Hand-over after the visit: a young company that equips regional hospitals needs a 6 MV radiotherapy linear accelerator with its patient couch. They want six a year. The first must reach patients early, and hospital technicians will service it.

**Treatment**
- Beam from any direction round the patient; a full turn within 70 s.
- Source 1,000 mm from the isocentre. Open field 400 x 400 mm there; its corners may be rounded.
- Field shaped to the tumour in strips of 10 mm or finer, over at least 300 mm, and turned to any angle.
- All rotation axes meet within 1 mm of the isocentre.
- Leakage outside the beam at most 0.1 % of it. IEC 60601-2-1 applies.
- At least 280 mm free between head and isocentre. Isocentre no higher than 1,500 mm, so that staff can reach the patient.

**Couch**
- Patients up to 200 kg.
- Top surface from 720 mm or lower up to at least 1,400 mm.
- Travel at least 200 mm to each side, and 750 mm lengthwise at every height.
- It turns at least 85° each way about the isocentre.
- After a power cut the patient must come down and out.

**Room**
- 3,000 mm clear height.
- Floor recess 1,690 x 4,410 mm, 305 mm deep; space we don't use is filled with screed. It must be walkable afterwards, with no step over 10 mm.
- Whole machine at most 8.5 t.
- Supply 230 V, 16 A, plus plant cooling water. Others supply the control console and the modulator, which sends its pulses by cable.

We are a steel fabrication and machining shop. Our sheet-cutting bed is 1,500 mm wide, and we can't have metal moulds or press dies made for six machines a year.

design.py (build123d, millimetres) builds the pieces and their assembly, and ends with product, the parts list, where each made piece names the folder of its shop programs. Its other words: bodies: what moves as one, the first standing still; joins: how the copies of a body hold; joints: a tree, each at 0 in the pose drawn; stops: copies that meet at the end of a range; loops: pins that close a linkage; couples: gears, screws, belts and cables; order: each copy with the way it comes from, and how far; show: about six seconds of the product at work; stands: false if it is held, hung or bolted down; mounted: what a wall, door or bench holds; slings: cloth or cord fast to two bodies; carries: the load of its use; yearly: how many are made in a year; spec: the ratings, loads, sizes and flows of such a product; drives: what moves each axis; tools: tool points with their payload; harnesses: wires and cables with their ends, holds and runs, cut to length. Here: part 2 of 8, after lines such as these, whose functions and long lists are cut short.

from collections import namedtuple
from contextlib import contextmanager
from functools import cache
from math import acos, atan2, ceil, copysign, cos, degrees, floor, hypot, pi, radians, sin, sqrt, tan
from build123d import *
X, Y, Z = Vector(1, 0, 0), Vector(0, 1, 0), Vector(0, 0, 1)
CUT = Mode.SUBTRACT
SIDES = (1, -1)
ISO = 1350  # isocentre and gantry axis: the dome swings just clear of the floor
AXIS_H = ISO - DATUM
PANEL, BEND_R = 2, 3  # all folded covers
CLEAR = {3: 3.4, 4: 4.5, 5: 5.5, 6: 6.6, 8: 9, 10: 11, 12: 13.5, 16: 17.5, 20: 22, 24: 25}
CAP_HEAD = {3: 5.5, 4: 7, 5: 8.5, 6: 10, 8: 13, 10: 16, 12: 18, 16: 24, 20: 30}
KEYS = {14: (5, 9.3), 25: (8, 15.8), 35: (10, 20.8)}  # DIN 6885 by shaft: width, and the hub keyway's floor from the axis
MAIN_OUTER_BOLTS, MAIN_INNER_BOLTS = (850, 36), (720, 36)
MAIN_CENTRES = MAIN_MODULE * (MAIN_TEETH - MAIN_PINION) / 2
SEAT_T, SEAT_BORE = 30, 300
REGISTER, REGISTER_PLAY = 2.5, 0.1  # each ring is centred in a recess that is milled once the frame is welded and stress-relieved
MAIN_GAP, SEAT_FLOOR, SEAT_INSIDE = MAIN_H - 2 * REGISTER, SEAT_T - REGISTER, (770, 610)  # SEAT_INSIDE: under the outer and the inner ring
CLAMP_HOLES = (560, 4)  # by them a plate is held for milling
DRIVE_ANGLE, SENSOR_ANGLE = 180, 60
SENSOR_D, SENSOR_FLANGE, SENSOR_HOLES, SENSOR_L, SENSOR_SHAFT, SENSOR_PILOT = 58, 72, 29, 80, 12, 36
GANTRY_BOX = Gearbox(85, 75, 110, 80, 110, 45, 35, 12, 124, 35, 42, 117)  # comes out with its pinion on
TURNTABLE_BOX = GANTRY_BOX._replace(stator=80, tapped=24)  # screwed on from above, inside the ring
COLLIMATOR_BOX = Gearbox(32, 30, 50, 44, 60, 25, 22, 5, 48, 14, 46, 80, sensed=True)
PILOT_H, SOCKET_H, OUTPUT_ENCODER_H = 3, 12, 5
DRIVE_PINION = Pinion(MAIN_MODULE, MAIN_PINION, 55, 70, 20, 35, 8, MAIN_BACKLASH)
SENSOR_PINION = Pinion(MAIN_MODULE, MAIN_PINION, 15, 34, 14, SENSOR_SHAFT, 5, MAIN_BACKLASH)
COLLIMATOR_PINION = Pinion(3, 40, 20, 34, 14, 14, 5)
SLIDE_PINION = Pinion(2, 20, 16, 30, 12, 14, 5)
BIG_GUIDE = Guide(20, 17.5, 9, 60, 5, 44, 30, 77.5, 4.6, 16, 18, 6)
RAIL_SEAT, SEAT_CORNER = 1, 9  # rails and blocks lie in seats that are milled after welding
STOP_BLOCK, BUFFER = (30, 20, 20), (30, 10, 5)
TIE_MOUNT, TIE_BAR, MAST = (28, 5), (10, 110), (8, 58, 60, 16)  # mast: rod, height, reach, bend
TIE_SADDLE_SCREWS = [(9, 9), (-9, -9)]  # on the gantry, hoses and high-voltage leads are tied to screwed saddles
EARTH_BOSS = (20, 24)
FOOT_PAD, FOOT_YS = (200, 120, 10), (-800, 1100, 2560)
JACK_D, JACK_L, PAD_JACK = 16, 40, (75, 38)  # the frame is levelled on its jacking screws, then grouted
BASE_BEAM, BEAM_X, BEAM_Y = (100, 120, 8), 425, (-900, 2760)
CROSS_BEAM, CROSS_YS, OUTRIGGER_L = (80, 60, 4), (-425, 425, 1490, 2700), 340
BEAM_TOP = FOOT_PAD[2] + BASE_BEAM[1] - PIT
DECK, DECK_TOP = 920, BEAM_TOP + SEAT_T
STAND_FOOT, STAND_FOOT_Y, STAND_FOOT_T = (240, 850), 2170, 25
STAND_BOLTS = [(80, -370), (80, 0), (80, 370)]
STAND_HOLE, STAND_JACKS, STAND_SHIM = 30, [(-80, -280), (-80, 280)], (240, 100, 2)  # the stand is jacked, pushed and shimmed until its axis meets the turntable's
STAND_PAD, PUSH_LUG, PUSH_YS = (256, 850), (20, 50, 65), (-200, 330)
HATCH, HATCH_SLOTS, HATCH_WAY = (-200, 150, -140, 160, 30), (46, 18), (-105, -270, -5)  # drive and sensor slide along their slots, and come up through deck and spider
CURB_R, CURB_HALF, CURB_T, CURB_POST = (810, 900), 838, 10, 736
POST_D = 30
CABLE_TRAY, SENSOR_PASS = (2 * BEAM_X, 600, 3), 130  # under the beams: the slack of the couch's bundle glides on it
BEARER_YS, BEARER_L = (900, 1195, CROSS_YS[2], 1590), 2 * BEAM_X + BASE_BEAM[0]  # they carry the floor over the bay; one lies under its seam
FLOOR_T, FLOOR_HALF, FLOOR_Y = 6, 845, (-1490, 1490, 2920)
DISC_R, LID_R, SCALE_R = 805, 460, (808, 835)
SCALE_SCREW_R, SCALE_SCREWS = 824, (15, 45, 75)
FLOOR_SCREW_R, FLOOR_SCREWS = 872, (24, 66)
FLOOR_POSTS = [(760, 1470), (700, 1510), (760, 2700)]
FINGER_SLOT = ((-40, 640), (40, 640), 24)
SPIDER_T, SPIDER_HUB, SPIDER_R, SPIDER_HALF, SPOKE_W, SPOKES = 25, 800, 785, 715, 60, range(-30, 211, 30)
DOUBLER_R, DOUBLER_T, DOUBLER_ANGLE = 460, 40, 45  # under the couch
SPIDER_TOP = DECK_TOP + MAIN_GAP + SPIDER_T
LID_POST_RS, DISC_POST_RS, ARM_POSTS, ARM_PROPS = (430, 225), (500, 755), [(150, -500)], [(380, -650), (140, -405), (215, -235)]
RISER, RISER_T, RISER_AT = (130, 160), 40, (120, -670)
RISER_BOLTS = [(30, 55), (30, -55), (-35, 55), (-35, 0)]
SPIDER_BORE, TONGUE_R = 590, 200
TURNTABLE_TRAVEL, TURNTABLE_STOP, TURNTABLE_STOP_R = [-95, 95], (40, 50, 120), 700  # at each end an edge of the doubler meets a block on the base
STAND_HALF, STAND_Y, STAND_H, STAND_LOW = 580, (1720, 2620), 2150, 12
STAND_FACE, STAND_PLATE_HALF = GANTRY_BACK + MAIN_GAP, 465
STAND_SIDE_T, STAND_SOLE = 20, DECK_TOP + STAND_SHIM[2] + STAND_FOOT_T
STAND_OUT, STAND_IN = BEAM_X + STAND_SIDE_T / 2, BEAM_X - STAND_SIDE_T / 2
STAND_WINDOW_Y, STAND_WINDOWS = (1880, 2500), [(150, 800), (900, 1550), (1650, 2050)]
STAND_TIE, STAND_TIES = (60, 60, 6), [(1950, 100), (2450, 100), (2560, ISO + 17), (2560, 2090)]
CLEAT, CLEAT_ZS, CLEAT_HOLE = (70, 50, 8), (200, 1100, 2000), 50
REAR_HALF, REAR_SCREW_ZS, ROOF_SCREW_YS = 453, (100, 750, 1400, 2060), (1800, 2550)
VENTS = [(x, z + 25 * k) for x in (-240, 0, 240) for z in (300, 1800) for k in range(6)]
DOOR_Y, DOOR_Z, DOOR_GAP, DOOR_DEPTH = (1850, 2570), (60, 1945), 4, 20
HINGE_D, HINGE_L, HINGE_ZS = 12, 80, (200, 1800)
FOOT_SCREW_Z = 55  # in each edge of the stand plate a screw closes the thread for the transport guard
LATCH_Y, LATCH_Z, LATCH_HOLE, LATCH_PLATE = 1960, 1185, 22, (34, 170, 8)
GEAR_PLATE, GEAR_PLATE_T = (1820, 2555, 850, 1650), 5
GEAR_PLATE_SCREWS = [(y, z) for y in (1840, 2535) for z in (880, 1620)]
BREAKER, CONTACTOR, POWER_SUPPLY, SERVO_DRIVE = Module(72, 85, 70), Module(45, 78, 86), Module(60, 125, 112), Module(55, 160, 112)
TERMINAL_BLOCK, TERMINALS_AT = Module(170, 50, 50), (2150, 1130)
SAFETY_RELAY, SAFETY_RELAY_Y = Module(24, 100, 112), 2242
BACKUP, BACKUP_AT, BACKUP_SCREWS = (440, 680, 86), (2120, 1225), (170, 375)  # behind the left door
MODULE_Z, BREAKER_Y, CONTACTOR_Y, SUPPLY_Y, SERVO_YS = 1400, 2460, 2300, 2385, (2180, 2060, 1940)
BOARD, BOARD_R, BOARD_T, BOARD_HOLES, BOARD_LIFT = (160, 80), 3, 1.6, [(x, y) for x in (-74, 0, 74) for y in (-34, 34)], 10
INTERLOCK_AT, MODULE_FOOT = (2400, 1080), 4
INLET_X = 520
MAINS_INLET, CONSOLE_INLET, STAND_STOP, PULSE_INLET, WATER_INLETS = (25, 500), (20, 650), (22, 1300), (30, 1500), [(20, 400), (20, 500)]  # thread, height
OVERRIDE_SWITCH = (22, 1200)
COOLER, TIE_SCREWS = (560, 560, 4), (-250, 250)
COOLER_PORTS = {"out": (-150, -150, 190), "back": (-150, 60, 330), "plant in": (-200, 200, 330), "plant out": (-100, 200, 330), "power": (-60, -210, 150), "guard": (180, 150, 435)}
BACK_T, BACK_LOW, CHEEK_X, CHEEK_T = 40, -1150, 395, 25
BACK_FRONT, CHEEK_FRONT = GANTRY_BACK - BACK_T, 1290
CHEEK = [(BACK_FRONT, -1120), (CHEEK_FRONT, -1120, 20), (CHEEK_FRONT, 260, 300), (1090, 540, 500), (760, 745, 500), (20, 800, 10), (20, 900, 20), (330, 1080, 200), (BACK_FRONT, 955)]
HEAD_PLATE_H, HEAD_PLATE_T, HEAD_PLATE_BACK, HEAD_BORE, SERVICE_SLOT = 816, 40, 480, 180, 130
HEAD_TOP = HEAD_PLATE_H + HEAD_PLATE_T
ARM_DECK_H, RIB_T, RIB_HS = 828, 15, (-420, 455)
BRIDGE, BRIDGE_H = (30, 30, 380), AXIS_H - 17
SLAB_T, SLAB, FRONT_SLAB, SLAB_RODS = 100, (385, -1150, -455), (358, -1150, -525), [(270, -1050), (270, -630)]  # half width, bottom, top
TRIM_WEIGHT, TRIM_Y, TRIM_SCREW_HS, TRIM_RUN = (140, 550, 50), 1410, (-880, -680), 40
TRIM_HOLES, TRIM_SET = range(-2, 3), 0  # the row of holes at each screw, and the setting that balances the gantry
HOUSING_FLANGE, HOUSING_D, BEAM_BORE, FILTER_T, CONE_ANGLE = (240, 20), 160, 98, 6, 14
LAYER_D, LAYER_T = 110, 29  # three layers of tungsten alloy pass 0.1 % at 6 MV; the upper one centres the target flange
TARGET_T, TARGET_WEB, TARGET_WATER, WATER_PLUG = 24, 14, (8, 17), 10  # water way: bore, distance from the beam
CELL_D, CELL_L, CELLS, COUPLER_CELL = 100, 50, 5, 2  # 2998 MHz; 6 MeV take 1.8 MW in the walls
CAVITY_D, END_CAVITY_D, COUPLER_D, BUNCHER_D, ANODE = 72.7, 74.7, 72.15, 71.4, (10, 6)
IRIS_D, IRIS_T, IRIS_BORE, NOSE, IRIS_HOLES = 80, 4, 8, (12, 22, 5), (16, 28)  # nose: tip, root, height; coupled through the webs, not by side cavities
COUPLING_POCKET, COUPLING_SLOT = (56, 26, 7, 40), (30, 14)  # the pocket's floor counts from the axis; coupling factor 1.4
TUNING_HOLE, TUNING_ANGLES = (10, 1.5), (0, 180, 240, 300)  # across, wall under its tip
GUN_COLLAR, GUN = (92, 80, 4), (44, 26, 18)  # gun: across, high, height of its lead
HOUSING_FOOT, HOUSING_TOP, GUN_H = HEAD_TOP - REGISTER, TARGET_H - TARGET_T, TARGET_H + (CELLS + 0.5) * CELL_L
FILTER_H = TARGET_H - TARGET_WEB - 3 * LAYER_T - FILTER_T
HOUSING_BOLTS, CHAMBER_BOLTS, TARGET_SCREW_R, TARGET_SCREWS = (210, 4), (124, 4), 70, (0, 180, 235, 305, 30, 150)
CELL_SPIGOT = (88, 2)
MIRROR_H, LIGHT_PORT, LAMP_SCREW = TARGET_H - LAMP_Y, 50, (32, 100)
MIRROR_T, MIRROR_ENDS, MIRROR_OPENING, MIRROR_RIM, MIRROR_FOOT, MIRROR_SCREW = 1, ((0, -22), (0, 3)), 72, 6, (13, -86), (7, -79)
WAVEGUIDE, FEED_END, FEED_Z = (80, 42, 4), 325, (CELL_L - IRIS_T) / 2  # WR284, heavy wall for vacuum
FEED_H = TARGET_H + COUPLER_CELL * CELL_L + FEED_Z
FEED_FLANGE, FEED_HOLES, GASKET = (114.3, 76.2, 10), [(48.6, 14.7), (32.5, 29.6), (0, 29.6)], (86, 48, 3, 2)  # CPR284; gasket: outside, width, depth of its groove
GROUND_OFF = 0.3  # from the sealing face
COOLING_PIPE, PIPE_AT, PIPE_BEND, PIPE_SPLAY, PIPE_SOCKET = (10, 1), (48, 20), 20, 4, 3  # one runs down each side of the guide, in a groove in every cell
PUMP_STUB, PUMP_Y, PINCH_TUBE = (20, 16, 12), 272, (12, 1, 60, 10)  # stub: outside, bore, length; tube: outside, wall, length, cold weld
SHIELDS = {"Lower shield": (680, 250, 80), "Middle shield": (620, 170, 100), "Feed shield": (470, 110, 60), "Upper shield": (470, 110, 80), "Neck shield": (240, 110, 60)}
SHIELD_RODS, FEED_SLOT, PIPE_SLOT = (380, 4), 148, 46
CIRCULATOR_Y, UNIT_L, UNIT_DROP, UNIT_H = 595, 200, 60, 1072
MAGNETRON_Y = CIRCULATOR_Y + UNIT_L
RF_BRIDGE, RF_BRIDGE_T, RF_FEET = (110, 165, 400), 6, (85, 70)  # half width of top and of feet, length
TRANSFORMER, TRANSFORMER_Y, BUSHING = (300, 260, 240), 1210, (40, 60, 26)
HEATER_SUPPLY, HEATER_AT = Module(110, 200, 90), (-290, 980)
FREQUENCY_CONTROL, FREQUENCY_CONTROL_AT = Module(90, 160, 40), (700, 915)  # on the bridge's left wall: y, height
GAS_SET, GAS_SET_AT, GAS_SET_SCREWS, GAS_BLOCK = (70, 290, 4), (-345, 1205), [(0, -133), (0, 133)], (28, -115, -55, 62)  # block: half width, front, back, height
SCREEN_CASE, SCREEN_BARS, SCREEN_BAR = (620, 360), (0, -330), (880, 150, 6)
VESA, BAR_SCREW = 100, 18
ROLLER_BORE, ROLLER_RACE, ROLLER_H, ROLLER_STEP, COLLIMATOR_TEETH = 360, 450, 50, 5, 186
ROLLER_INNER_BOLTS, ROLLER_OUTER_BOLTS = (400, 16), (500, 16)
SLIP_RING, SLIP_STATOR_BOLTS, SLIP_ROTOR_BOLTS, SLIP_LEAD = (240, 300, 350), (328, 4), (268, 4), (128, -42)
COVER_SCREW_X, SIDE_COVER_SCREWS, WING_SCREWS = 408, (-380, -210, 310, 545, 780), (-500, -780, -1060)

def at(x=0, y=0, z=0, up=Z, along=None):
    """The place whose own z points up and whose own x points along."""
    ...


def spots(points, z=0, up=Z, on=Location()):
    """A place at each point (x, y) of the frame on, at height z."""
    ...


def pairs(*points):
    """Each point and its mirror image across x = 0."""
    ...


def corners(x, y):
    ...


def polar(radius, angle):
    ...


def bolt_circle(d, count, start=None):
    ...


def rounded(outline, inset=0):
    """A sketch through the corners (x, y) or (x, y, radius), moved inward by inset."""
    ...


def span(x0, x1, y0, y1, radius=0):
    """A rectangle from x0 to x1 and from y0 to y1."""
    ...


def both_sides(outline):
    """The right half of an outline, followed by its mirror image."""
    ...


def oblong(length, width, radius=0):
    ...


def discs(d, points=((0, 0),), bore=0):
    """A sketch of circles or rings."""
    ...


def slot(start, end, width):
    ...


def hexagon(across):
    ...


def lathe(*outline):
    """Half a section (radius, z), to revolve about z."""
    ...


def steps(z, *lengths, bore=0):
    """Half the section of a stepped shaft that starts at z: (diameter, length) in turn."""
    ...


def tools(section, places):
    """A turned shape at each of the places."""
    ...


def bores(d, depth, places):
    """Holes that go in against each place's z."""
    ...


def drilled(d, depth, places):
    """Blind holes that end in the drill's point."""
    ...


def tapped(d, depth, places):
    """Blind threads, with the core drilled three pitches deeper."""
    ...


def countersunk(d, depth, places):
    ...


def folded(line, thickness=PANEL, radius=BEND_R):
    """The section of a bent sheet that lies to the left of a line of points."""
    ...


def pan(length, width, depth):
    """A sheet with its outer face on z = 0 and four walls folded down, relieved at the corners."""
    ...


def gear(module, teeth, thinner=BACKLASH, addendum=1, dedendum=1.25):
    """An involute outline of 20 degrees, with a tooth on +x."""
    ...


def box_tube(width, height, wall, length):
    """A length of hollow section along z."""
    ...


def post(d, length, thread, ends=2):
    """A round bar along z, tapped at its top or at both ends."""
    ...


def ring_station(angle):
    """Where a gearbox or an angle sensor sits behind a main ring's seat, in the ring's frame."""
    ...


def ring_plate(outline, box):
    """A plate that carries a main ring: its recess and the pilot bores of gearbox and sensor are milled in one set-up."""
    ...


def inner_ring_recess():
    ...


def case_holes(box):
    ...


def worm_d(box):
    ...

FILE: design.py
def make_motor_stator(box):
    with BuildPart() as stator:
        extrude(oblong(box.motor, box.motor), box.stator)
        chamfer(stator.edges().filter_by(Axis.Z), box.motor / 8)
        add(tools(steps(0, (box.motor / 3, SOCKET_H)), [motor_socket(box) * Pos(Z=-SOCKET_H)]))
        revolve(steps(0, (worm_d(box) / 2 + 0.1, 9), (0.6 * box.motor + 1, box.stator - 18), (worm_d(box) / 2 + 0.1, 9)), mode=CUT)
    return stator.part


def motor_socket(box):
    """The mouth of the motor's one socket, for power, brake and encoder."""
    return at(-box.motor / 2 - SOCKET_H, 0, box.stator - box.motor / 3, -X)


def make_motor_rotor(box):
    shaft = worm_d(box) / 2
    with BuildPart() as rotor:
        revolve(steps(8.2 - 2 * box.half, (worm_d(box), 2 * box.half - 8.4), (shaft, 10.2), (0.6 * box.motor, box.stator - 20), (shaft, 14),
                      (0.7 * box.motor, 4), (shaft, box.brake - 2), (0.5 * box.motor, 1)))  # worm, magnets, brake disc, code disc
    return rotor.part


def make_motor_brake(box):
    with BuildPart() as brake:
        extrude(discs(0.95 * box.motor, bore=worm_d(box) / 2 + 2), box.brake)
        extrude(Pos(Z=3.7) * discs(0.7 * box.motor + 2), 4.6, mode=CUT)
    return brake.part


def make_motor_encoder(box):
    with BuildPart() as cap:
        extrude(discs(0.85 * box.motor), box.encoder)
        fillet(cap.edges().sort_by(Axis.Z)[-1], 4)
        extrude(discs(0.5 * box.motor + 4), 9, mode=CUT)
    return cap.part


def make_output_encoder(box):
    """The axis's second readout, behind worm and clutch."""
    with BuildPart() as lid:
        extrude(discs(box.shaft + 26), OUTPUT_ENCODER_H)
        extrude(discs(box.shaft + 14), 1, mode=CUT)
    return lid.part


def make_angle_sensor():
    with BuildPart() as case:
        extrude(oblong(SENSOR_FLANGE, SENSOR_FLANGE, 6), -6)
        extrude(discs(SENSOR_D), -SENSOR_L)
        extrude(discs(SENSOR_PILOT - REGISTER_PLAY), PILOT_H)
        add(tools(steps(0, (14, SENSOR_D / 2 + SOCKET_H)), [at(0, 0, 15 - SENSOR_L, X)]))
        revolve(steps(-40.2, (40.4, 2.4), (SENSOR_SHAFT + 4.1, 37.8 + SEAT_T)), mode=CUT)
        extrude(discs(CLEAR[6], corners(SENSOR_HOLES, SENSOR_HOLES)), -6, mode=CUT)
    return case.part


def make_angle_sensor_shaft():
    with BuildPart() as shaft:
        revolve(steps(-40, (40, 2), (SENSOR_SHAFT + 4, 38 + GANTRY_BOX.shoulder), (SENSOR_SHAFT - 0.02, SENSOR_PINION.face + SENSOR_PINION.hub_l)))
        extrude(Pos(Z=GANTRY_BOX.shoulder + SENSOR_PINION.face) * span(screw_seat(SENSOR_PINION), 10, -10, 10), 20, mode=CUT)
    return shaft.part


def screw_seat(pinion):
    """How far from the axis the set screw bears: on the key, or on a flat."""
    return KEYS[pinion.bore][1] - 0.3 if pinion.bore in KEYS else pinion.bore / 2 - 1


def pinion_blank(p):
    length = p.face + p.hub_l
    with BuildPart() as blank:
        revolve(steps(0, (p.module * (p.teeth + 2), p.face), (p.hub, p.hub_l)))
        revolve(lathe((0, 0), (p.bore / 2 + 0.5, 0), (p.bore / 2, 0.5), (p.bore / 2, length - 0.5), (p.bore / 2 + 0.5, length), (0, length)), mode=CUT)
    return blank.part


def pinion_body(p):
    length = p.face + p.hub_l
    with BuildPart() as wheel:
        extrude(gear(p.module, p.teeth, p.backlash, addendum=1.05), p.face)
        extrude(discs(p.hub), length)
        add(pinion_blank(p), mode=Mode.INTERSECT)
        if p.bore in KEYS:
            width, floor = KEYS[p.bore]
            extrude(span(0, floor, -width / 2, width / 2), length, mode=CUT)
        add(bores(p.screw, p.hub / 2, [at(p.hub / 2, 0, p.face + p.hub_l / 2, X)]), mode=CUT)
    return wheel.part


def make_drive_pinion():
    return pinion_body(DRIVE_PINION)


def make_sensor_pinion():
    return pinion_body(SENSOR_PINION)


def make_collimator_pinion():
    return pinion_body(COLLIMATOR_PINION)


def make_slide_pinion():
    return pinion_body(SLIDE_PINION)


def rail_holes(guide, length):
    count = int((length - 30) // guide.pitch) + 1
    return [((k - (count - 1) / 2) * guide.pitch, 0) for k in range(count)]


def block_holes(guide):
    return corners(guide.along, guide.across)


def pattern(points, frames):
    """The (x, y) of the same points in each of several frames."""
    return [tuple(point(frame, x, y))[:2] for frame in frames for x, y in points]


def make_rail(guide, length):
    with BuildPart() as rail:
        extrude(Plane.YZ * rail_section(guide, 0), length / 2, both=True)
        add(tools(steps(0, (CLEAR[guide.screw], guide.grip), (CAP_HEAD[guide.screw] + 1, guide.rail_h)), spots(rail_holes(guide, length))), mode=CUT)
    return rail.part


def rail_seat(length, width=BIG_GUIDE.rail_w):
    return oblong(length + 2 * SEAT_CORNER, width + REGISTER_PLAY, SEAT_CORNER)


def rail_section(guide, play):
    half, high = guide.rail_w / 2, guide.rail_h
    return rounded(both_sides([(half, 0), (half, 0.5 * high), (half - 1.5, 0.65 * high), (half, 0.8 * high), (half, high)]), -play)


def make_block(guide):
    with BuildPart() as block:
        extrude(Pos(Z=guide.gap) * oblong(0.7 * guide.length, guide.width), guide.height - guide.gap)
        extrude(Pos(Z=guide.gap) * oblong(guide.length, guide.width - 1), guide.height - guide.gap - 1)  # end caps with wipers
        extrude(Plane.YZ * rail_section(guide, 0.03), guide.length, both=True, mode=CUT)
        add(bores(guide.screw, guide.thread, spots(block_holes(guide), guide.height)), mode=CUT)
    return block.part


def make_stop_block():
    with BuildPart() as block:
        extrude(oblong(*STOP_BLOCK[:2]), STOP_BLOCK[2])
    return block.part


def make_buffer():
    with BuildPart() as pad:
        extrude(oblong(*BUFFER[:2], 1), BUFFER[2])
    return pad.part


def make_tie_mount():
    side, height = TIE_MOUNT
    with BuildPart() as mount:
        extrude(oblong(side, side, 3), 1.5)
        extrude(oblong(14, 8), height)
        extrude(Pos(Z=1.5) * oblong(6, side), 2, mode=CUT)
    return mount.part


def make_tie_saddle():
    with BuildPart() as saddle:
        add(make_tie_mount())
        extrude(discs(CLEAR[4], TIE_SADDLE_SCREWS), TIE_MOUNT[1], mode=CUT)
    return saddle.part


def tie_saddles(piece):
    """Where saddles sit, in the frame of the piece that carries them."""
    return {"Arm deck": [at(-230, 1180, along=Y)], "Circulator": [at(x, 0, UNIT_DROP - 1, along=Y) for x in (-30, 30)],
            "Upper shield": [at(60, 205, SHIELDS["Upper shield"][2], along=Vector(0.3, 1))]}[piece]


def tie_saddle_threads(piece):
    return [mouth for seat in tie_saddles(piece) for mouth in spots(TIE_SADDLE_SCREWS, on=seat)]


def make_tie_bar():
    with BuildPart() as bar:
        extrude(discs(TIE_BAR[0]), TIE_BAR[1])
    return bar.part


def make_earth_boss():
    return post(*EARTH_BOSS, 6, ends=1)


def make_cable_mast():
    d, height, reach, bend = MAST
    with BuildPart() as mast:
        with BuildLine(Plane.XZ) as path:
            FilletPolyline((0, 0), (0, height), (reach, height), radius=bend)
        sweep(discs(d), path.line)
    return mast.part


def make_foot_pad():
    with BuildPart() as pad:
        extrude(oblong(*FOOT_PAD[:2], 10), FOOT_PAD[2])
        extrude(discs(18, pairs((75, -20))), FOOT_PAD[2], mode=CUT)  # for the pit's anchors
        extrude(discs(JACK_D, [PAD_JACK]), FOOT_PAD[2], mode=CUT)
    return pad.part


def make_base_beam():
    return box_tube(*BASE_BEAM, BEAM_Y[1] - BEAM_Y[0])


def make_cross_beam():
    length = 2 * BEAM_X - BASE_BEAM[0]
    with BuildPart() as beam:
        add(box_tube(*CROSS_BEAM, length))
        add(bores(10, CROSS_BEAM[2], [at(0, -CROSS_BEAM[1] / 2, length / 2, -Y)]), mode=CUT)  # vent
    return beam.part


def make_cable_tray():
    with BuildPart() as tray:
        extrude(oblong(*CABLE_TRAY[:2], 10), -CABLE_TRAY[2])
        extrude(discs(SENSOR_PASS, [polar(MAIN_CENTRES, SENSOR_ANGLE - 90)]), -CABLE_TRAY[2], mode=CUT)
    return tray.part


def make_outrigger():
    return box_tube(*CROSS_BEAM, OUTRIGGER_L)


def hatch_slots():
    return [Rot(Z=-90) * ring_station(angle) * span(-width / 2, width / 2, -MAIN_CENTRES, 0) for angle, width in zip((DRIVE_ANGLE, SENSOR_ANGLE), HATCH_SLOTS)]


def make_turntable_deck():
    with BuildPart() as deck:
        add(Rot(Z=-90) * ring_plate(oblong(DECK, DECK, 20), TURNTABLE_BOX))
        for opening in (Pos(Z=-SEAT_FLOOR) * span(*HATCH), *hatch_slots()):
            extrude(opening, SEAT_T, mode=CUT)
    return deck.part


def make_stand_pad():
    with BuildPart() as pad:
        extrude(oblong(*STAND_PAD, 20), SEAT_T)
        extrude(discs(24, pairs(*STAND_BOLTS)), SEAT_T, mode=CUT)
    return pad.part


def push_height():
    return STAND_SOLE - STAND_FOOT_T / 2 - BEAM_TOP


def make_push_lug():
    with BuildPart() as block:
        extrude(oblong(*PUSH_LUG[:2]), PUSH_LUG[2])
        add(bores(JACK_D, PUSH_LUG[0], [at(PUSH_LUG[0] / 2, 0, push_height(), X)]), mode=CUT)
    return block.part


def make_turntable_stop():
    with BuildPart() as block:
        extrude(oblong(*TURNTABLE_STOP[:2]), TURNTABLE_STOP[2])
    return block.part


def make_stand_shim():
    """Slotted, so that it is changed with the bolts in place."""
    with BuildPart() as shim:
        extrude(oblong(*STAND_SHIM[:2], 20), STAND_SHIM[2])
        for x, _ in pairs(STAND_BOLTS[0]):
            extrude(slot((x, 0), (x, STAND_SHIM[1]), STAND_HOLE), STAND_SHIM[2], mode=CUT)
    return shim.part


def make_curb_post():
    with BuildPart() as bar:
        extrude(discs(POST_D), -BEAM_TOP - CURB_T)
    return bar.part


def make_floor_post():
    return post(POST_D, -BEAM_TOP, 6, ends=1)


def make_bearer_post():
    with BuildPart() as bar:
        extrude(discs(POST_D), -BEAM_TOP - CROSS_BEAM[1])
    return bar.part


def make_floor_bearer():
    return box_tube(*CROSS_BEAM, BEARER_L)


def make_curb():
    with BuildPart() as curb:
        extrude(discs(2 * CURB_R[1], bore=2 * CURB_R[0]), -CURB_T)
        extrude(span(1, CURB_HALF, 1, CURB_HALF), -CURB_T, mode=Mode.INTERSECT)
        extrude(discs(4, [polar(SCALE_SCREW_R, a) for a in SCALE_SCREWS]), -CURB_T, mode=CUT)
        extrude(discs(6, [polar(FLOOR_SCREW_R, a) for a in FLOOR_SCREWS]), -CURB_T, mode=CUT)
    return curb.part


def scale_ticks():
    """A line for each degree of the turntable, longer at each fifth."""
    return [(polar(SCALE_R[0] + 1, a), polar(SCALE_R[0] + (6 if a % 5 else 10), a)) for a in range(1, 90)]


def make_scale_quadrant():
    with BuildPart() as ring:
        extrude(discs(2 * SCALE_R[1], bore=2 * SCALE_R[0]), FLOOR_T)
        extrude(span(0.2, FLOOR_HALF, 0.2, FLOOR_HALF), FLOOR_T, mode=Mode.INTERSECT)
        add(countersunk(4, FLOOR_T, spots([polar(SCALE_SCREW_R, a) for a in SCALE_SCREWS], FLOOR_T)), mode=CUT)
        ticks = [Rot(Z=degrees(atan2(a[1], a[0]))) * Pos(Z=FLOOR_T) * span(hypot(*a), hypot(*b), -0.12, 0.12).face() for a, b in scale_ticks()]
        extrude(ticks, -0.3, mode=CUT)
    return ring.part


def curb_screws(side):
    return pairs(*(polar(FLOOR_SCREW_R, side * a) for a in FLOOR_SCREWS))


def make_front_floor_plate():
    with BuildPart() as plate:
        extrude(span(-FLOOR_HALF, FLOOR_HALF, FLOOR_Y[0], -0.2), FLOOR_T)
        Hole(SCALE_R[1] + 0.5)
        add(countersunk(6, FLOOR_T, spots(curb_screws(-1), FLOOR_T)), mode=CUT)
    return plate.part


def make_middle_floor_plate():
    with BuildPart() as plate:
        extrude(span(-FLOOR_HALF, FLOOR_HALF, 0.2, FLOOR_Y[1] - 0.2), FLOOR_T)
        Hole(SCALE_R[1] + 0.5)
        add(countersunk(6, FLOOR_T, spots(curb_screws(1) + pairs(FLOOR_POSTS[0]), FLOOR_T)), mode=CUT)
    return plate.part


def make_rear_floor_plate():
    plate_x, feet_x = STAND_PLATE_HALF + 3, BEAM_X + STAND_FOOT[0] / 2 + 5
    with BuildPart() as plate:
        extrude(span(-FLOOR_HALF, FLOOR_HALF, FLOOR_Y[1] + 0.2, FLOOR_Y[2]), FLOOR_T)
        extrude(rounded(both_sides([(plate_x, STAND_FACE - 3), (plate_x, STAND_Y[0] + 10), (feet_x, STAND_Y[0] + 10), (feet_x, STAND_Y[1])])), FLOOR_T, mode=CUT)
        add(countersunk(6, FLOOR_T, spots(pairs(*FLOOR_POSTS[1:]), FLOOR_T)), mode=CUT)
    return plate.part


def sector(radius, angle, bore=0):
    """A slice of a disc or a ring, angle to each side of -y."""
    with BuildSketch() as shape:
        add(discs(2 * radius, bore=bore))
        add(rounded([(0, 0), *pairs((2 * radius * tan(radians(angle)), -2 * radius))]), mode=Mode.INTERSECT)
    return shape.sketch


def make_spider_doubler():
    with BuildPart() as plate:
        extrude(sector(SPIDER_R - 10, DOUBLER_ANGLE, 2 * DOUBLER_R), -DOUBLER_T)
    return plate.part


def make_spider():
    with BuildPart() as spider:
        extrude(discs(SPIDER_HUB), SPIDER_T)
        for angle in SPOKES:
            extrude(Rot(Z=angle) * span(0, SPIDER_R, -SPOKE_W / 2, SPOKE_W / 2), SPIDER_T)
        extrude(discs(2 * SPIDER_R), SPIDER_T, mode=Mode.INTERSECT)
        extrude(oblong(2 * SPIDER_HALF, 4 * SPIDER_R), SPIDER_T, mode=Mode.INTERSECT)
        extrude(sector(SPIDER_R, 90 + SPOKES[0]), SPIDER_T)
        Hole(SPIDER_BORE / 2)
        for angle in range(0, 360, 90):
            extrude(Rot(Z=angle) * span(TONGUE_R, SPIDER_HUB / 2, -SPOKE_W / 2, SPOKE_W / 2, 10), SPIDER_T)
        extrude(inner_ring_recess(), REGISTER, mode=CUT)
        extrude(discs(CLEAR[6], bolt_circle(*CLAMP_HOLES, 0)), SPIDER_T, mode=CUT)
        extrude(discs(CLEAR[20], bolt_circle(*MAIN_INNER_BOLTS)), SPIDER_T, mode=CUT)
    return spider.part


def make_riser():
    with BuildPart() as block:
        extrude(oblong(*RISER, 10), RISER_T / 2, both=True)
        extrude(discs(16, RISER_BOLTS), RISER_T, both=True, mode=CUT)
    return block.part


def riser_places():
    return [at(side * RISER_AT[0], RISER_AT[1], SPIDER_TOP + RISER_T / 2, Z * side, X * side) for side in SIDES]


def make_disc_post():
    with BuildPart() as bar:
        extrude(discs(POST_D, bore=6), -SPIDER_TOP)
    return bar.part


def disc_screws(side):
    return [spot for spot in [polar(r, a) for a in SPOKES[::2] for r in DISC_POST_RS] + pairs(*ARM_POSTS) if spot[1] * side > 0]


def lid_screws():
    return [polar(LID_POST_RS[0], a) for a in SPOKES[::2]]


def disc_props():
    """Posts on which disc and lid only lie."""
    return [polar(r, a) for a in SPOKES[1::2] for r in (LID_R, SPIDER_HALF - 20)] + [polar(LID_POST_RS[1], a) for a in SPOKES[1::3]] + pairs(*ARM_PROPS)


def disc_half(side):
    with BuildPart() as half:
        extrude(discs(2 * DISC_R, bore=2 * LID_R + 4), FLOOR_T)
        split(bisect_by=Plane((0, 0.1 * side, 0), z_dir=Y * side))
        add(countersunk(6, FLOOR_T, spots(disc_screws(side), FLOOR_T)), mode=CUT)
    return half.part


def make_front_disc_half():  # the disc is wider than the laser's table
    reach = RISER_AT[0] + RISER[0] / 2 + 2
    with BuildPart() as half:
        add(disc_half(-1))
        extrude(Pos(0, RISER_AT[1]) * oblong(2 * reach, RISER[1] + 4, 10), FLOOR_T, mode=CUT)
    return half.part


def make_rear_disc_half():
    with BuildPart() as half:
        add(disc_half(1))
        extrude(slot(*FINGER_SLOT), FLOOR_T, mode=CUT)
    return half.part


def make_disc_lid():
    with BuildPart() as lid:
        extrude(discs(2 * LID_R), FLOOR_T)
        add(countersunk(6, FLOOR_T, spots(lid_screws(), FLOOR_T)), mode=CUT)
    return lid.part


def make_stand_foot():
    with BuildPart() as foot:
        extrude(oblong(*STAND_FOOT, 20), STAND_FOOT_T)
        extrude(discs(STAND_HOLE, pairs(*STAND_BOLTS)), STAND_FOOT_T, mode=CUT)
        extrude(discs(JACK_D, STAND_JACKS), STAND_FOOT_T, mode=CUT)
    return foot.part


def foot_screws():
    return [at(FOOT_SCREW_Z - ISO, side * STAND_PLATE_HALF, REGISTER - SEAT_T / 2, Y * side) for side in SIDES]


def make_stand_plate():
    with BuildPart() as plate:
        add(ring_plate(span(STAND_SOLE - ISO, STAND_H - PANEL - ISO, -STAND_PLATE_HALF, STAND_PLATE_HALF), GANTRY_BOX))
        Hole(SEAT_BORE / 2)
        add(tapped(6, 15, foot_screws()), mode=CUT)
    return plate.part


def make_stand_side():
    back, top = STAND_Y[1] - PANEL, STAND_H - PANEL
    with BuildPart() as side:
        extrude(span(STAND_FACE + SEAT_T, back, STAND_SOLE, top), STAND_SIDE_T / 2, both=True)
        for window in STAND_WINDOWS:
            extrude(span(*STAND_WINDOW_Y, *window, 80), STAND_SIDE_T, both=True, mode=CUT)
        extrude(discs(6, GEAR_PLATE_SCREWS + pattern(corners(*BACKUP_SCREWS), [Pos(*BACKUP_AT)])), STAND_SIDE_T, both=True, mode=CUT)
        add(tapped(6, 15, [at(back, z, 0, X) for z in REAR_SCREW_ZS] + [at(y, top, 0, Y) for y in ROOF_SCREW_YS]), mode=CUT)
    return side.part


def make_stand_tie():
    with BuildPart() as tie:
        add(box_tube(*STAND_TIE, 2 * STAND_IN))
        add(bores(6, STAND_TIE[2], [at(0, STAND_TIE[1] / 2, STAND_IN + x, Y) for x in TIE_SCREWS]), mode=CUT)
    return tie.part


def make_cleat():
    with BuildPart() as cleat:
        extrude(span(0, CLEAT[0], -CLEAT[1] / 2, CLEAT[1] / 2), CLEAT[2] / 2, both=True)
        extrude(discs(6, [(CLEAT_HOLE, 0)]), CLEAT[2], both=True, mode=CUT)
    return cleat.part


def make_door_stop():
    with BuildPart() as bar:
        extrude(oblong(*BUFFER[:2]), STAND_HALF - PANEL - BUFFER[2] - STAND_OUT)
    return bar.part


def stand_panel():
    """The right side of the stand, returned at front and back."""
    front, back = STAND_Y
    with BuildPart() as panel:
        extrude(Pos(Z=STAND_LOW) * folded([(STAND_OUT + 12, front), (STAND_HALF, front), (STAND_HALF, back), (REAR_HALF + 2, back)]), STAND_H - PANEL - STAND_LOW)
        extrude(Plane.YZ.offset(STAND_HALF) * span(*DOOR_Y, *DOOR_Z, 3), -PANEL, mode=CUT)
        add(bores(8, PANEL, panel_screws(1)), mode=CUT)
    return panel.part


def panel_screws(side):
    return [at(side * (STAND_OUT + CLEAT_HOLE), y, z, way) for y, way in zip(STAND_Y, (-Y, Y)) for z in CLEAT_ZS]


def make_right_stand_panel():
    with BuildPart() as panel:
        add(stand_panel())
        for d, z in (MAINS_INLET, CONSOLE_INLET, STAND_STOP, OVERRIDE_SWITCH):
            add(bores(d + 0.3, PANEL, [at(INLET_X, STAND_Y[1], z, Y)]), mode=CUT)
    return panel.part


def make_left_stand_panel():
    with BuildPart() as panel:
        mirror(stand_panel(), Plane.YZ)
        for d, z in (PULSE_INLET, *WATER_INLETS):
            add(bores(d + 0.3, PANEL, [at(-INLET_X, STAND_Y[1], z, Y)]), mode=CUT)
    return panel.part


def make_rear_panel():
    with BuildPart() as panel:
        extrude(span(-REAR_HALF, REAR_HALF, STAND_LOW, STAND_H - PANEL - 0.5, 3), PANEL)
        extrude([slot((x - 80, z), (x + 80, z), 8).face() for x, z in VENTS], PANEL, mode=CUT)
        extrude(discs(8, pairs(*((BEAM_X, z) for z in REAR_SCREW_ZS))), PANEL, mode=CUT)
    return panel.part


def make_stand_roof():
    with BuildPart() as roof:
        extrude(rounded(both_sides([(STAND_PLATE_HALF, STAND_FACE, 3), (STAND_PLATE_HALF, STAND_Y[0], 3), (STAND_HALF, STAND_Y[0], 5), (STAND_HALF, STAND_Y[1], 5)])), PANEL)
        extrude(discs(8, pairs(*((BEAM_X, y) for y in ROOF_SCREW_YS))), PANEL, mode=CUT)
    return roof.part


def door(side):
    with BuildPart() as leaf:
        add(pan(DOOR_Y[1] - DOOR_Y[0] - 2 * DOOR_GAP, DOOR_Z[1] - DOOR_Z[0] - 2 * DOOR_GAP, DOOR_DEPTH))
        extrude(Pos(side * (LATCH_Y - sum(DOOR_Y) / 2), LATCH_Z - sum(DOOR_Z) / 2) * oblong(LATCH_HOLE + 0.3, LATCH_HOLE + 0.3, 5), -PANEL, mode=CUT)
    return leaf.part


def make_right_door():
    return door(1)


def make_left_door():
    return door(-1)


def make_hinge_pin():
    """The lower half of a weld-on hinge; its own x points to the door."""
    with BuildPart() as half:
        revolve(steps(-HINGE_L / 2, (HINGE_D, HINGE_L / 2), (7, HINGE_L / 2 + 0.1), (10, 2)))
        extrude(span(-16, 0, -HINGE_D / 2, HINGE_D / 2), -HINGE_L / 2)
    return half.part


def make_hinge_eye():
    with BuildPart() as half:
        extrude(discs(HINGE_D), HINGE_L / 2)
        extrude(span(0, 24, -HINGE_D / 2, HINGE_D / 2), HINGE_L / 2)
        Hole(3.6)
    return half.part


def make_latch_body():
    width, height, proud = LATCH_PLATE
    with BuildPart() as body:
        extrude(span(-width / 2, width / 2, 30 - height, 30, 10), proud)
        extrude(oblong(LATCH_HOLE, LATCH_HOLE, 5), -PANEL)
        extrude(discs(LATCH_HOLE), -DOOR_DEPTH)
        Hole(5.05)
    return body.part


def make_latch_handle():
    proud = LATCH_PLATE[2]
    with BuildPart() as handle:
        revolve(steps(-DOOR_DEPTH - PANEL - 0.1, (16, PANEL + 0.1), (10, DOOR_DEPTH + proud), (26, 20)))
        extrude(Pos(Z=proud + 4) * slot((0, 0), (0, -120), 20), 14)
        extrude(oblong(8, 8, 1), -DOOR_DEPTH - PANEL - 4)
        add(bores(5, 12, [at(z=-DOOR_DEPTH - PANEL - 4, up=-Z)]), mode=CUT)
    return handle.part


def make_latch_tongue():
    with BuildPart() as tongue:
        extrude(slot((0, 0), (LATCH_Y - DOOR_Y[0] + 15, 0), 24), 2, both=True)
        extrude(oblong(8.2, 8.2), 2, both=True, mode=CUT)
    return tongue.part


def ring_nut(d):
    with BuildPart() as ring:
        extrude(hexagon(d + 6), 5)
        Hole(d / 2)
    return ring.part


def module_screws(module):
    return [(0, -8), (0, module.height + 8)]


def module_row():
    row = [("Breaker", BREAKER, BREAKER_Y), ("Power supply", POWER_SUPPLY, SUPPLY_Y), ("Contactor", CONTACTOR, CONTACTOR_Y), ("Safety relay", SAFETY_RELAY, SAFETY_RELAY_Y),
           *(("Servo drive", SERVO_DRIVE, y) for y in SERVO_YS)]
    return [*((name, module, Pos(y, MODULE_Z)) for name, module, y in row), ("Terminal block", TERMINAL_BLOCK, Pos(*TERMINALS_AT))]


def make_gear_plate():
    with BuildPart() as plate:
        extrude(span(*GEAR_PLATE, 8), GEAR_PLATE_T)
        extrude(discs(CLEAR[6], GEAR_PLATE_SCREWS), GEAR_PLATE_T, mode=CUT)
        extrude(discs(4, [screw for _, module, place in module_row() for screw in pattern(module_screws(module), [place])]), GEAR_PLATE_T, mode=CUT)
        extrude(discs(3, pattern(BOARD_HOLES, [Pos(*INTERLOCK_AT)])), GEAR_PLATE_T, mode=CUT)
    return plate.part


def module_body(module, vents):
    """A unit for panel mounting, with its terminals on y = 0."""
    half = module.width / 2
    with BuildPart() as unit:
        extrude(span(-half, half, 0, module.height, 2), module.depth - 6)
        extrude(span(-half + 4, half - 4, 0.3 * module.height, 0.7 * module.height, 2), module.depth)
        extrude(span(-10, 10, -15, module.height + 15, 3), MODULE_FOOT)
        extrude(discs(CLEAR[4], module_screws(module)), MODULE_FOOT, mode=CUT)
        for k in range(vents):
            extrude(Pos(0, module.height, 12 + 10 * k) * oblong(module.width - 14, 6), 4, mode=CUT)
    return unit.part


def make_backup_supply():
    with BuildPart() as unit:
        extrude(oblong(*BACKUP[:2], 4), BACKUP[2])
        for side in SIDES:
            extrude(Pos(side * BACKUP_SCREWS[0]) * oblong(50, 2 * BACKUP_SCREWS[1] + 30, 5), MODULE_FOOT)
        extrude(discs(CLEAR[6], corners(*BACKUP_SCREWS)), MODULE_FOOT, mode=CUT)
    return unit.part


def bare_board():
    with BuildPart() as board:
        extrude(oblong(*BOARD, BOARD_R), BOARD_T)
        extrude(discs(3.2, BOARD_HOLES), BOARD_T, mode=CUT)
    return board.part


def make_interlock_board():
    return bare_board()


def make_motion_board():
    return bare_board()


def make_board_spacer():
    with BuildPart() as spacer:
        extrude(hexagon(5.5), BOARD_LIFT)
        extrude(discs(3), -5)
        add(bores(3, 7, [at(z=BOARD_LIFT)]), mode=CUT)
    return spacer.part


def panel_socket(d):
    with BuildPart() as socket:
        revolve(steps(-20, (d, 20), (d + 8, 3), (d - 2, 14)))
        add(bores(d - 8, 10, [at(z=17)]), mode=CUT)
    return socket.part


def make_stop_button():
    with BuildPart() as button:
        revolve(steps(-20, (STAND_STOP[0], 20), (29, 6), (18, 8), (40, 12)))
        fillet(button.edges().sort_by(Axis.Z)[-1], 7)
    return button.part


def make_override_switch():
    with BuildPart() as switch:
        revolve(steps(-20, (OVERRIDE_SWITCH[0], 20), (29, 6), (20, 10)))
        extrude(Pos(Z=16) * oblong(2, 9), -12, mode=CUT)  # for the key
    return switch.part


def cooler_screws():
    return corners(TIE_SCREWS[1], (STAND_TIES[1][0] - STAND_TIES[0][0]) / 2)


def make_cooler():
    with BuildPart() as unit:
        extrude(oblong(*COOLER[:2], 10), COOLER[2])
        extrude(span(-20, 230, -150, 230, 25), 420)  # tank
        extrude(discs(70, [(105, 40)]), 445)  # filler cap
        extrude(span(-225, -75, 30, 230, 15), 310)  # plate heat exchanger
        add(tools(steps(0, (160, 70), (140, 220), (110, 25)), [at(-185, -190, 82, X)]))  # pump and its motor
        extrude(span(-150, 90, -240, -140), 40)
        for x, y, z in COOLER_PORTS.values():
            extrude(Pos(Z=80) * discs(20, [(x, y)]), z - 80)
        extrude(discs(CLEAR[6], cooler_screws()), COOLER[2], mode=CUT)
    return unit.part


def make_gantry_back():
    half = CHEEK_X + CHEEK_T
    with BuildPart() as plate:
        extrude(rounded(both_sides([(half, BACK_LOW, 25), (half, ARM_DECK_H)])), BACK_T)
        extrude(discs(SEAT_BORE, [(0, AXIS_H)]), BACK_T, mode=CUT)
        extrude(Pos(0, AXIS_H) * inner_ring_recess(), REGISTER, mode=CUT)
        extrude(Pos(0, AXIS_H) * discs(CLEAR[6], bolt_circle(*CLAMP_HOLES)), BACK_T, mode=CUT)
        extrude(Pos(0, AXIS_H) * discs(CLEAR[20], bolt_circle(*MAIN_INNER_BOLTS)), BACK_T, mode=CUT)
        extrude(discs(24, pairs(*SLAB_RODS)), BACK_T, mode=CUT)
        add(tapped(6, 14, spots(pairs(*((COVER_SCREW_X, h) for h in SIDE_COVER_SCREWS + WING_SCREWS)), up=-Z)), mode=CUT)
    return plate.part


def make_gantry_cheek():
    with BuildPart() as cheek:
        extrude(rounded(CHEEK), CHEEK_T / 2, both=True)
        extrude(slot((1290, 640), (1380, 640), 170), CHEEK_T, both=True, mode=CUT)
        extrude(discs(12, [(TRIM_Y, h) for h in TRIM_SCREW_HS]), CHEEK_T, both=True, mode=CUT)
        add(tapped(8, 16, [at(CHEEK_FRONT, h + side * BAR_SCREW, 0, -X) for h in SCREEN_BARS for side in SIDES]), mode=CUT)
    return cheek.part


def collimator_drive_place():
    return at(0, COLLIMATOR_PINION.module * (COLLIMATOR_TEETH + COLLIMATOR_PINION.teeth) / 2, HEAD_TOP, -Z, -X)

def make_head_plate():
    drive = collimator_drive_place()
    with BuildPart() as plate:
        extrude(discs(2 * CHEEK_X), HEAD_PLATE_T)
        extrude(span(-CHEEK_X, CHEEK_X, 0, HEAD_PLATE_BACK), HEAD_PLATE_T)
        Hole(HEAD_BORE / 2)
        extrude(slot((0, 0), (0, 210), 52), HEAD_PLATE_T, mode=CUT)
        extrude(discs(ROLLER_RACE - 2 + REGISTER_PLAY), REGISTER, mode=CUT)
        extrude(Pos(Z=HEAD_PLATE_T) * discs(HOUSING_FLANGE[0] + REGISTER_PLAY), -REGISTER, mode=CUT)
        extrude(discs(COLLIMATOR_BOX.pilot + REGISTER_PLAY, pattern([(0, 0)], [drive])), HEAD_PLATE_T, mode=CUT)
        extrude(discs(16, bolt_circle(*SHIELD_RODS)), HEAD_PLATE_T, mode=CUT)
        extrude(discs(CLEAR[6], bolt_circle(*CLAMP_HOLES)), HEAD_PLATE_T, mode=CUT)
        add(tapped(10, 20, spots(bolt_circle(*HOUSING_BOLTS), HEAD_PLATE_T - REGISTER) + spots(bolt_circle(*ROLLER_INNER_BOLTS), REGISTER, -Z)), mode=CUT)
        add(tapped(5, 14, spots(pattern(case_holes(COLLIMATOR_BOX), [drive]), HEAD_PLATE_T) + spots(bolt_circle(*SLIP_STATOR_BOLTS), REGISTER, -Z)), mode=CUT)
    return plate.part


def rf_bridge_feet():
    return [(x, MAGNETRON_Y + y) for x, y in corners(RF_BRIDGE[1] - 14, RF_BRIDGE[2] / 2 - 30)]


def transformer_feet():
    return corners(TRANSFORMER[0] / 2 + 14, TRANSFORMER[1] / 2 - 20)


def gantry_board_place():
    return at(270, 900, ARM_DECK_H, along=Y)


def heater_place():
    return at(*HEATER_AT, ARM_DECK_H, along=-X)


def frequency_control_place():
    return at(-RF_BRIDGE[0] - RF_BRIDGE_T, *FREQUENCY_CONTROL_AT, -X, Z)


def make_arm_deck():
    with BuildPart() as deck:
        extrude(span(-CHEEK_X, CHEEK_X, HEAD_PLATE_BACK, BACK_FRONT), -RIB_T)
        extrude(span(-300, 300, 1365, 1475, 30), -RIB_T, mode=CUT)
        extrude(discs(8, rf_bridge_feet() + pattern(transformer_feet(), [Pos(0, TRANSFORMER_Y)]) + pattern(GAS_SET_SCREWS, [Pos(*GAS_SET_AT)])), -RIB_T, mode=CUT)
        add(tapped(3, 7, spots(pattern(BOARD_HOLES, [gantry_board_place()]))), mode=CUT)
        add(tapped(4, 8, spots(pattern(module_screws(HEATER_SUPPLY), [heater_place()])) + tie_saddle_threads("Arm deck")), mode=CUT)
    return deck.part


def make_gantry_rib():
    with BuildPart() as rib:
        extrude(span(-CHEEK_X, CHEEK_X, CHEEK_FRONT + 5, BACK_FRONT), RIB_T)
        extrude(span(-300, 300, 1335, 1475, 30), RIB_T, mode=CUT)
    return rib.part


def make_cable_bridge():
    with BuildPart() as bar:
        extrude(oblong(*BRIDGE[:2]), BRIDGE[2] / 2, both=True)
    return bar.part


def slab(half, low, high):
    with BuildPart() as weight:
        extrude(span(-half, half, low, high, 30), SLAB_T)
        extrude(discs(CLEAR[24], pairs(*SLAB_RODS)), SLAB_T, mode=CUT)
    return weight.part


def make_counterweight_slab():
    return slab(*SLAB)


def make_front_slab():
    with BuildPart() as weight:
        add(slab(*FRONT_SLAB))
        add(tapped(10, 20, spots(belly_screws(), SLAB_T)), mode=CUT)
    return weight.part


def make_trim_weight():
    with BuildPart() as weight:
        extrude(oblong(*TRIM_WEIGHT[:2], 15), TRIM_WEIGHT[2] / 2, both=True)
        extrude(discs(CLEAR[12], [(0, h - sum(TRIM_SCREW_HS) / 2 + k * TRIM_RUN) for h in TRIM_SCREW_HS for k in TRIM_HOLES]), TRIM_WEIGHT[2], both=True, mode=CUT)
    return weight.part


def target_screws():
    return [polar(TARGET_SCREW_R, angle) for angle in TARGET_SCREWS]


def make_beam_housing():
    height, seat = HOUSING_TOP - HOUSING_FOOT, FILTER_H - HOUSING_FOOT
    with BuildPart() as housing:
        revolve(steps(0, HOUSING_FLANGE, (HOUSING_D, height - HOUSING_FLANGE[1]), bore=BEAM_BORE))
        revolve(lathe((0, seat), (LAYER_D / 2, seat), (LAYER_D / 2, height - 1), (LAYER_D / 2 + 1, height), (0, height)), mode=CUT)
        extrude(discs(CLEAR[10], bolt_circle(*HOUSING_BOLTS)), HOUSING_FLANGE[1], mode=CUT)
        revolve(lathe((0, 0), (BEAM_BORE / 2 + 8, 0), (BEAM_BORE / 2, 8), (0, 8)), mode=CUT)  # for the mirror's neck
        add(bores(LIGHT_PORT, HOUSING_D / 2, [at(0, HOUSING_D / 2, MIRROR_H - HOUSING_FOOT, Y)]), mode=CUT)
        add(tapped(8, 20, spots(target_screws(), height)), mode=CUT)
        add(tapped(5, 14, spots(bolt_circle(*CHAMBER_BOLTS), up=-Z)), mode=CUT)
        add(tapped(4, 10, spots(pairs(MIRROR_SCREW), up=-Z) + spots(pairs(LAMP_SCREW), HOUSING_FLANGE[1])), mode=CUT)
    return housing.part


def primary_layer(k):
    top, low = (round((TARGET_WEB + LAYER_T * n) * tan(radians(CONE_ANGLE)), 1) for n in (k, k + 1))
    rim = LAYER_D / 2 - 0.05
    with BuildPart() as layer:
        revolve(lathe((low, 0), (rim - 1, 0), (rim, 1), (rim, LAYER_T - 1), (rim - 1, LAYER_T), (top, LAYER_T)))
    return layer.part


def make_upper_primary_layer():
    return primary_layer(0)


def make_middle_primary_layer():
    return primary_layer(1)


def make_lower_primary_layer():
    return primary_layer(2)


def make_flattening_filter():
    rim = LAYER_D / 2 - 0.05
    with BuildPart() as cone:
        revolve(lathe((0, 0), (rim - 1, 0), (rim, 1), (rim, FILTER_T), (22, FILTER_T), (10, FILTER_T + 8), (1, FILTER_T + 18), (0, FILTER_T + 18)))
    return cone.part


def water_mouths():
    """Both ends of the cross bore that leads the water past the target."""
    return [at(side * HOUSING_D / 2, TARGET_WATER[1], -TARGET_WEB / 2, X * side) for side in SIDES]


def make_target_flange():
    d, wall = COOLING_PIPE
    with BuildPart() as flange:
        add(target_blank())
        add(bores(TARGET_WATER[0], HOUSING_D, water_mouths()[:1]), mode=CUT)
        for size, depth in ((d - 2 * wall, TARGET_WEB / 2 + 1), (d + 0.1, PIPE_SOCKET)):
            add(drilled(size, depth, spots(pairs(PIPE_AT))), mode=CUT)
        extrude(discs(CLEAR[8], target_screws()), -TARGET_T, mode=CUT)
    return flange.part


def target_blank():
    with BuildPart() as blank:
        revolve(steps(-TARGET_T, (HOUSING_D, TARGET_T), (CELL_SPIGOT[0] - 0.1, CELL_SPIGOT[1] - 0.5)))
        revolve(steps(-TARGET_T, (LAYER_D, TARGET_T - TARGET_WEB), (8, TARGET_WEB - 1), (16, 4)), mode=CUT)
    return blank.part


def make_water_plug():
    with BuildPart() as plug:
        extrude(discs(TARGET_WATER[0] - 0.06), -WATER_PLUG)
    return plug.part


def make_target():
    with BuildPart() as disc:
        extrude(discs(15.9), 1, both=True)
        chamfer(disc.edges().sort_by(Axis.Z)[0], 0.5)
    return disc.part


def cell_ring(cavity):
    """A cell as turned: a recess below for the spigot of the last one, and a seat on top for its iris."""
    with BuildPart() as ring:
        revolve(steps(0, (CELL_D, CELL_L), (CELL_SPIGOT[0] - 0.1, CELL_SPIGOT[1] - 0.5)))
        revolve(steps(0, CELL_SPIGOT, (cavity, CELL_L - IRIS_T - CELL_SPIGOT[1]), (IRIS_D, CELL_L)), mode=CUT)
    return ring.part


def buncher_cup():
    _, seat, height = GUN_COLLAR
    with BuildPart() as cup:
        revolve(steps(0, (CELL_D, CELL_L / 2 - height), (seat - 0.1, height)))
        revolve(steps(0, CELL_SPIGOT, (BUNCHER_D, CELL_L / 2 - ANODE[1] - CELL_SPIGOT[1]), (ANODE[0], CELL_L)), mode=CUT)
    return cup.part


def tuning_holes(cavity, z):
    """Blind holes whose floors are dented to tune a cell: mouth, diameter, depth."""
    d, wall = TUNING_HOLE
    return [(Rot(Z=angle) * at(CELL_D / 2, 0, z, X), d, round((CELL_D - cavity) / 2 - wall - 0.3 * d, 1)) for angle in TUNING_ANGLES]


def cavity_cell(turned, cavity, tuning_z=FEED_Z):
    """With the grooves for the cooling pipes and the tuning holes."""
    x, y = PIPE_AT
    with BuildPart() as cell:
        add(turned)
        for side in SIDES:
            extrude(slot((side * x, y - 0.05), (side * x, CELL_D), COOLING_PIPE[0]), CELL_L, mode=CUT)
        for mouth, d, depth in tuning_holes(cavity, tuning_z):
            add(drilled(d, depth, [mouth]), mode=CUT)
    return cell.part


def make_guide_cell():
    return cavity_cell(cell_ring(CAVITY_D), CAVITY_D)


def make_end_cell():
    return cavity_cell(cell_ring(END_CAVITY_D), END_CAVITY_D)


def make_buncher_cell():
    return cavity_cell(buncher_cup(), BUNCHER_D, FEED_Z / 2)


def coupling_cuts():
    """The pocket and the slot through which the microwaves enter, on the pocket's floor."""
    (*pocket, floor), (length, across) = COUPLING_POCKET, COUPLING_SLOT
    return [at(0, floor, FEED_Z, Y) * sketch for sketch in (oblong(*pocket), slot(*pairs(((length - across) / 2, 0)), across))]


def make_coupler_cell():
    pocket, window = coupling_cuts()
    with BuildPart() as cell:
        add(cavity_cell(cell_ring(COUPLER_D), COUPLER_D))
        extrude(pocket, CELL_D / 2, mode=CUT)
        extrude(window, -COUPLING_POCKET[3], mode=CUT)
    return cell.part


def make_iris_disc():
    (tip, root, nose), half = NOSE, IRIS_T / 2
    face = [(IRIS_BORE / 2, half + nose), (tip / 2, half + nose), (root / 2, half), (IRIS_D / 2 - 0.05, half)]
    with BuildPart() as disc:
        revolve(lathe(*face, *((r, -z) for r, z in reversed(face))))
        extrude(discs(IRIS_HOLES[0], pairs((IRIS_HOLES[1], 0))), IRIS_T, both=True, mode=CUT)
    return disc.part


def make_gun_collar():
    outside, bore, height = GUN_COLLAR
    with BuildPart() as collar:
        extrude(discs(outside, bore=bore), -height)
    return collar.part


def pinch_port():
    return at(WAVEGUIDE[0] / 2, PUMP_Y, 0, X, Z)


def make_feed_guide():
    width, height, wall = WAVEGUIDE
    with BuildPart() as guide:
        extrude(Plane.XZ * oblong(width, height), -FEED_END)
        extrude(Plane.XZ * oblong(width - 2 * wall, height - 2 * wall), -FEED_END, mode=CUT)
        Hole(CELL_D / 2 + 0.05)
        add(bores(PUMP_STUB[1], wall, [at(0, PUMP_Y, height / 2)]) + bores(PINCH_TUBE[0] + 0.1, wall, [pinch_port()]), mode=CUT)
    return guide.part


def make_pinch_tube():
    """The guide is baked and pumped down through it; then it is pinched shut in a cold weld."""
    d, wall, length, weld = PINCH_TUBE
    round_l, wide = length - weld - 1.2 * d, pi * (d - wall) / 2 + wall
    flat = Pos(Z=length - weld) * slot((0, wall - wide / 2), (0, wide / 2 - wall), 2 * wall)
    with BuildPart() as tube:
        loft([Pos(Z=round_l) * slot((0, -0.01), (0, 0.01), d - 0.04), flat])
        extrude(flat, weld)
        extrude(discs(d, bore=d - 2 * wall), round_l)
    return tube.part


def make_feed_window():
    width, height, wall = WAVEGUIDE
    with BuildPart() as pane:
        extrude(oblong(width - 2 * wall - 0.1, height - 2 * wall - 0.1), 3)
    return pane.part


def make_pump_stub():
    outside, bore, length = PUMP_STUB
    with BuildPart() as stub:
        revolve(steps(0, (2 * bore, 2), (outside, length - 2), bore=bore))
    return stub.part


def flange_screws():
    return sorted({spot for hole in FEED_HOLES for spot in corners(*hole)})


def gasket_ring(play=0):
    length, width, across, _ = GASKET
    with BuildSketch() as ring:
        add(oblong(length + 2 * play, width + 2 * play, 6 + play))
        add(oblong(length - 2 * (across + play), width - 2 * (across + play), 6 - across - play), mode=CUT)
    return ring.sketch


def make_flange_gasket():
    with BuildPart() as gasket:
        extrude(gasket_ring(), -1.2 * GASKET[3])
    return gasket.part


def grooved_flange():
    """Its face lies on z = 0."""
    with BuildPart() as flange:
        extrude(oblong(*FEED_FLANGE[:2], 8), FEED_FLANGE[2])
        extrude(gasket_ring(0.6), GASKET[3], mode=CUT)
        extrude(discs(CLEAR[6], flange_screws()), FEED_FLANGE[2], mode=CUT)
    return flange.part


def make_feed_flange():
    with BuildPart() as flange:
        extrude(oblong(*FEED_FLANGE[:2], 8), FEED_FLANGE[2] - GROUND_OFF)
        extrude(oblong(WAVEGUIDE[0] + 0.2, WAVEGUIDE[1] + 0.2), FEED_FLANGE[2], mode=CUT)
        extrude(discs(6, flange_screws()), FEED_FLANGE[2], mode=CUT)
    return flange.part


def flexible_ends():
    return [at(0, FEED_END, FEED_H, Y), at(0, CIRCULATOR_Y, UNIT_H, -Y)]
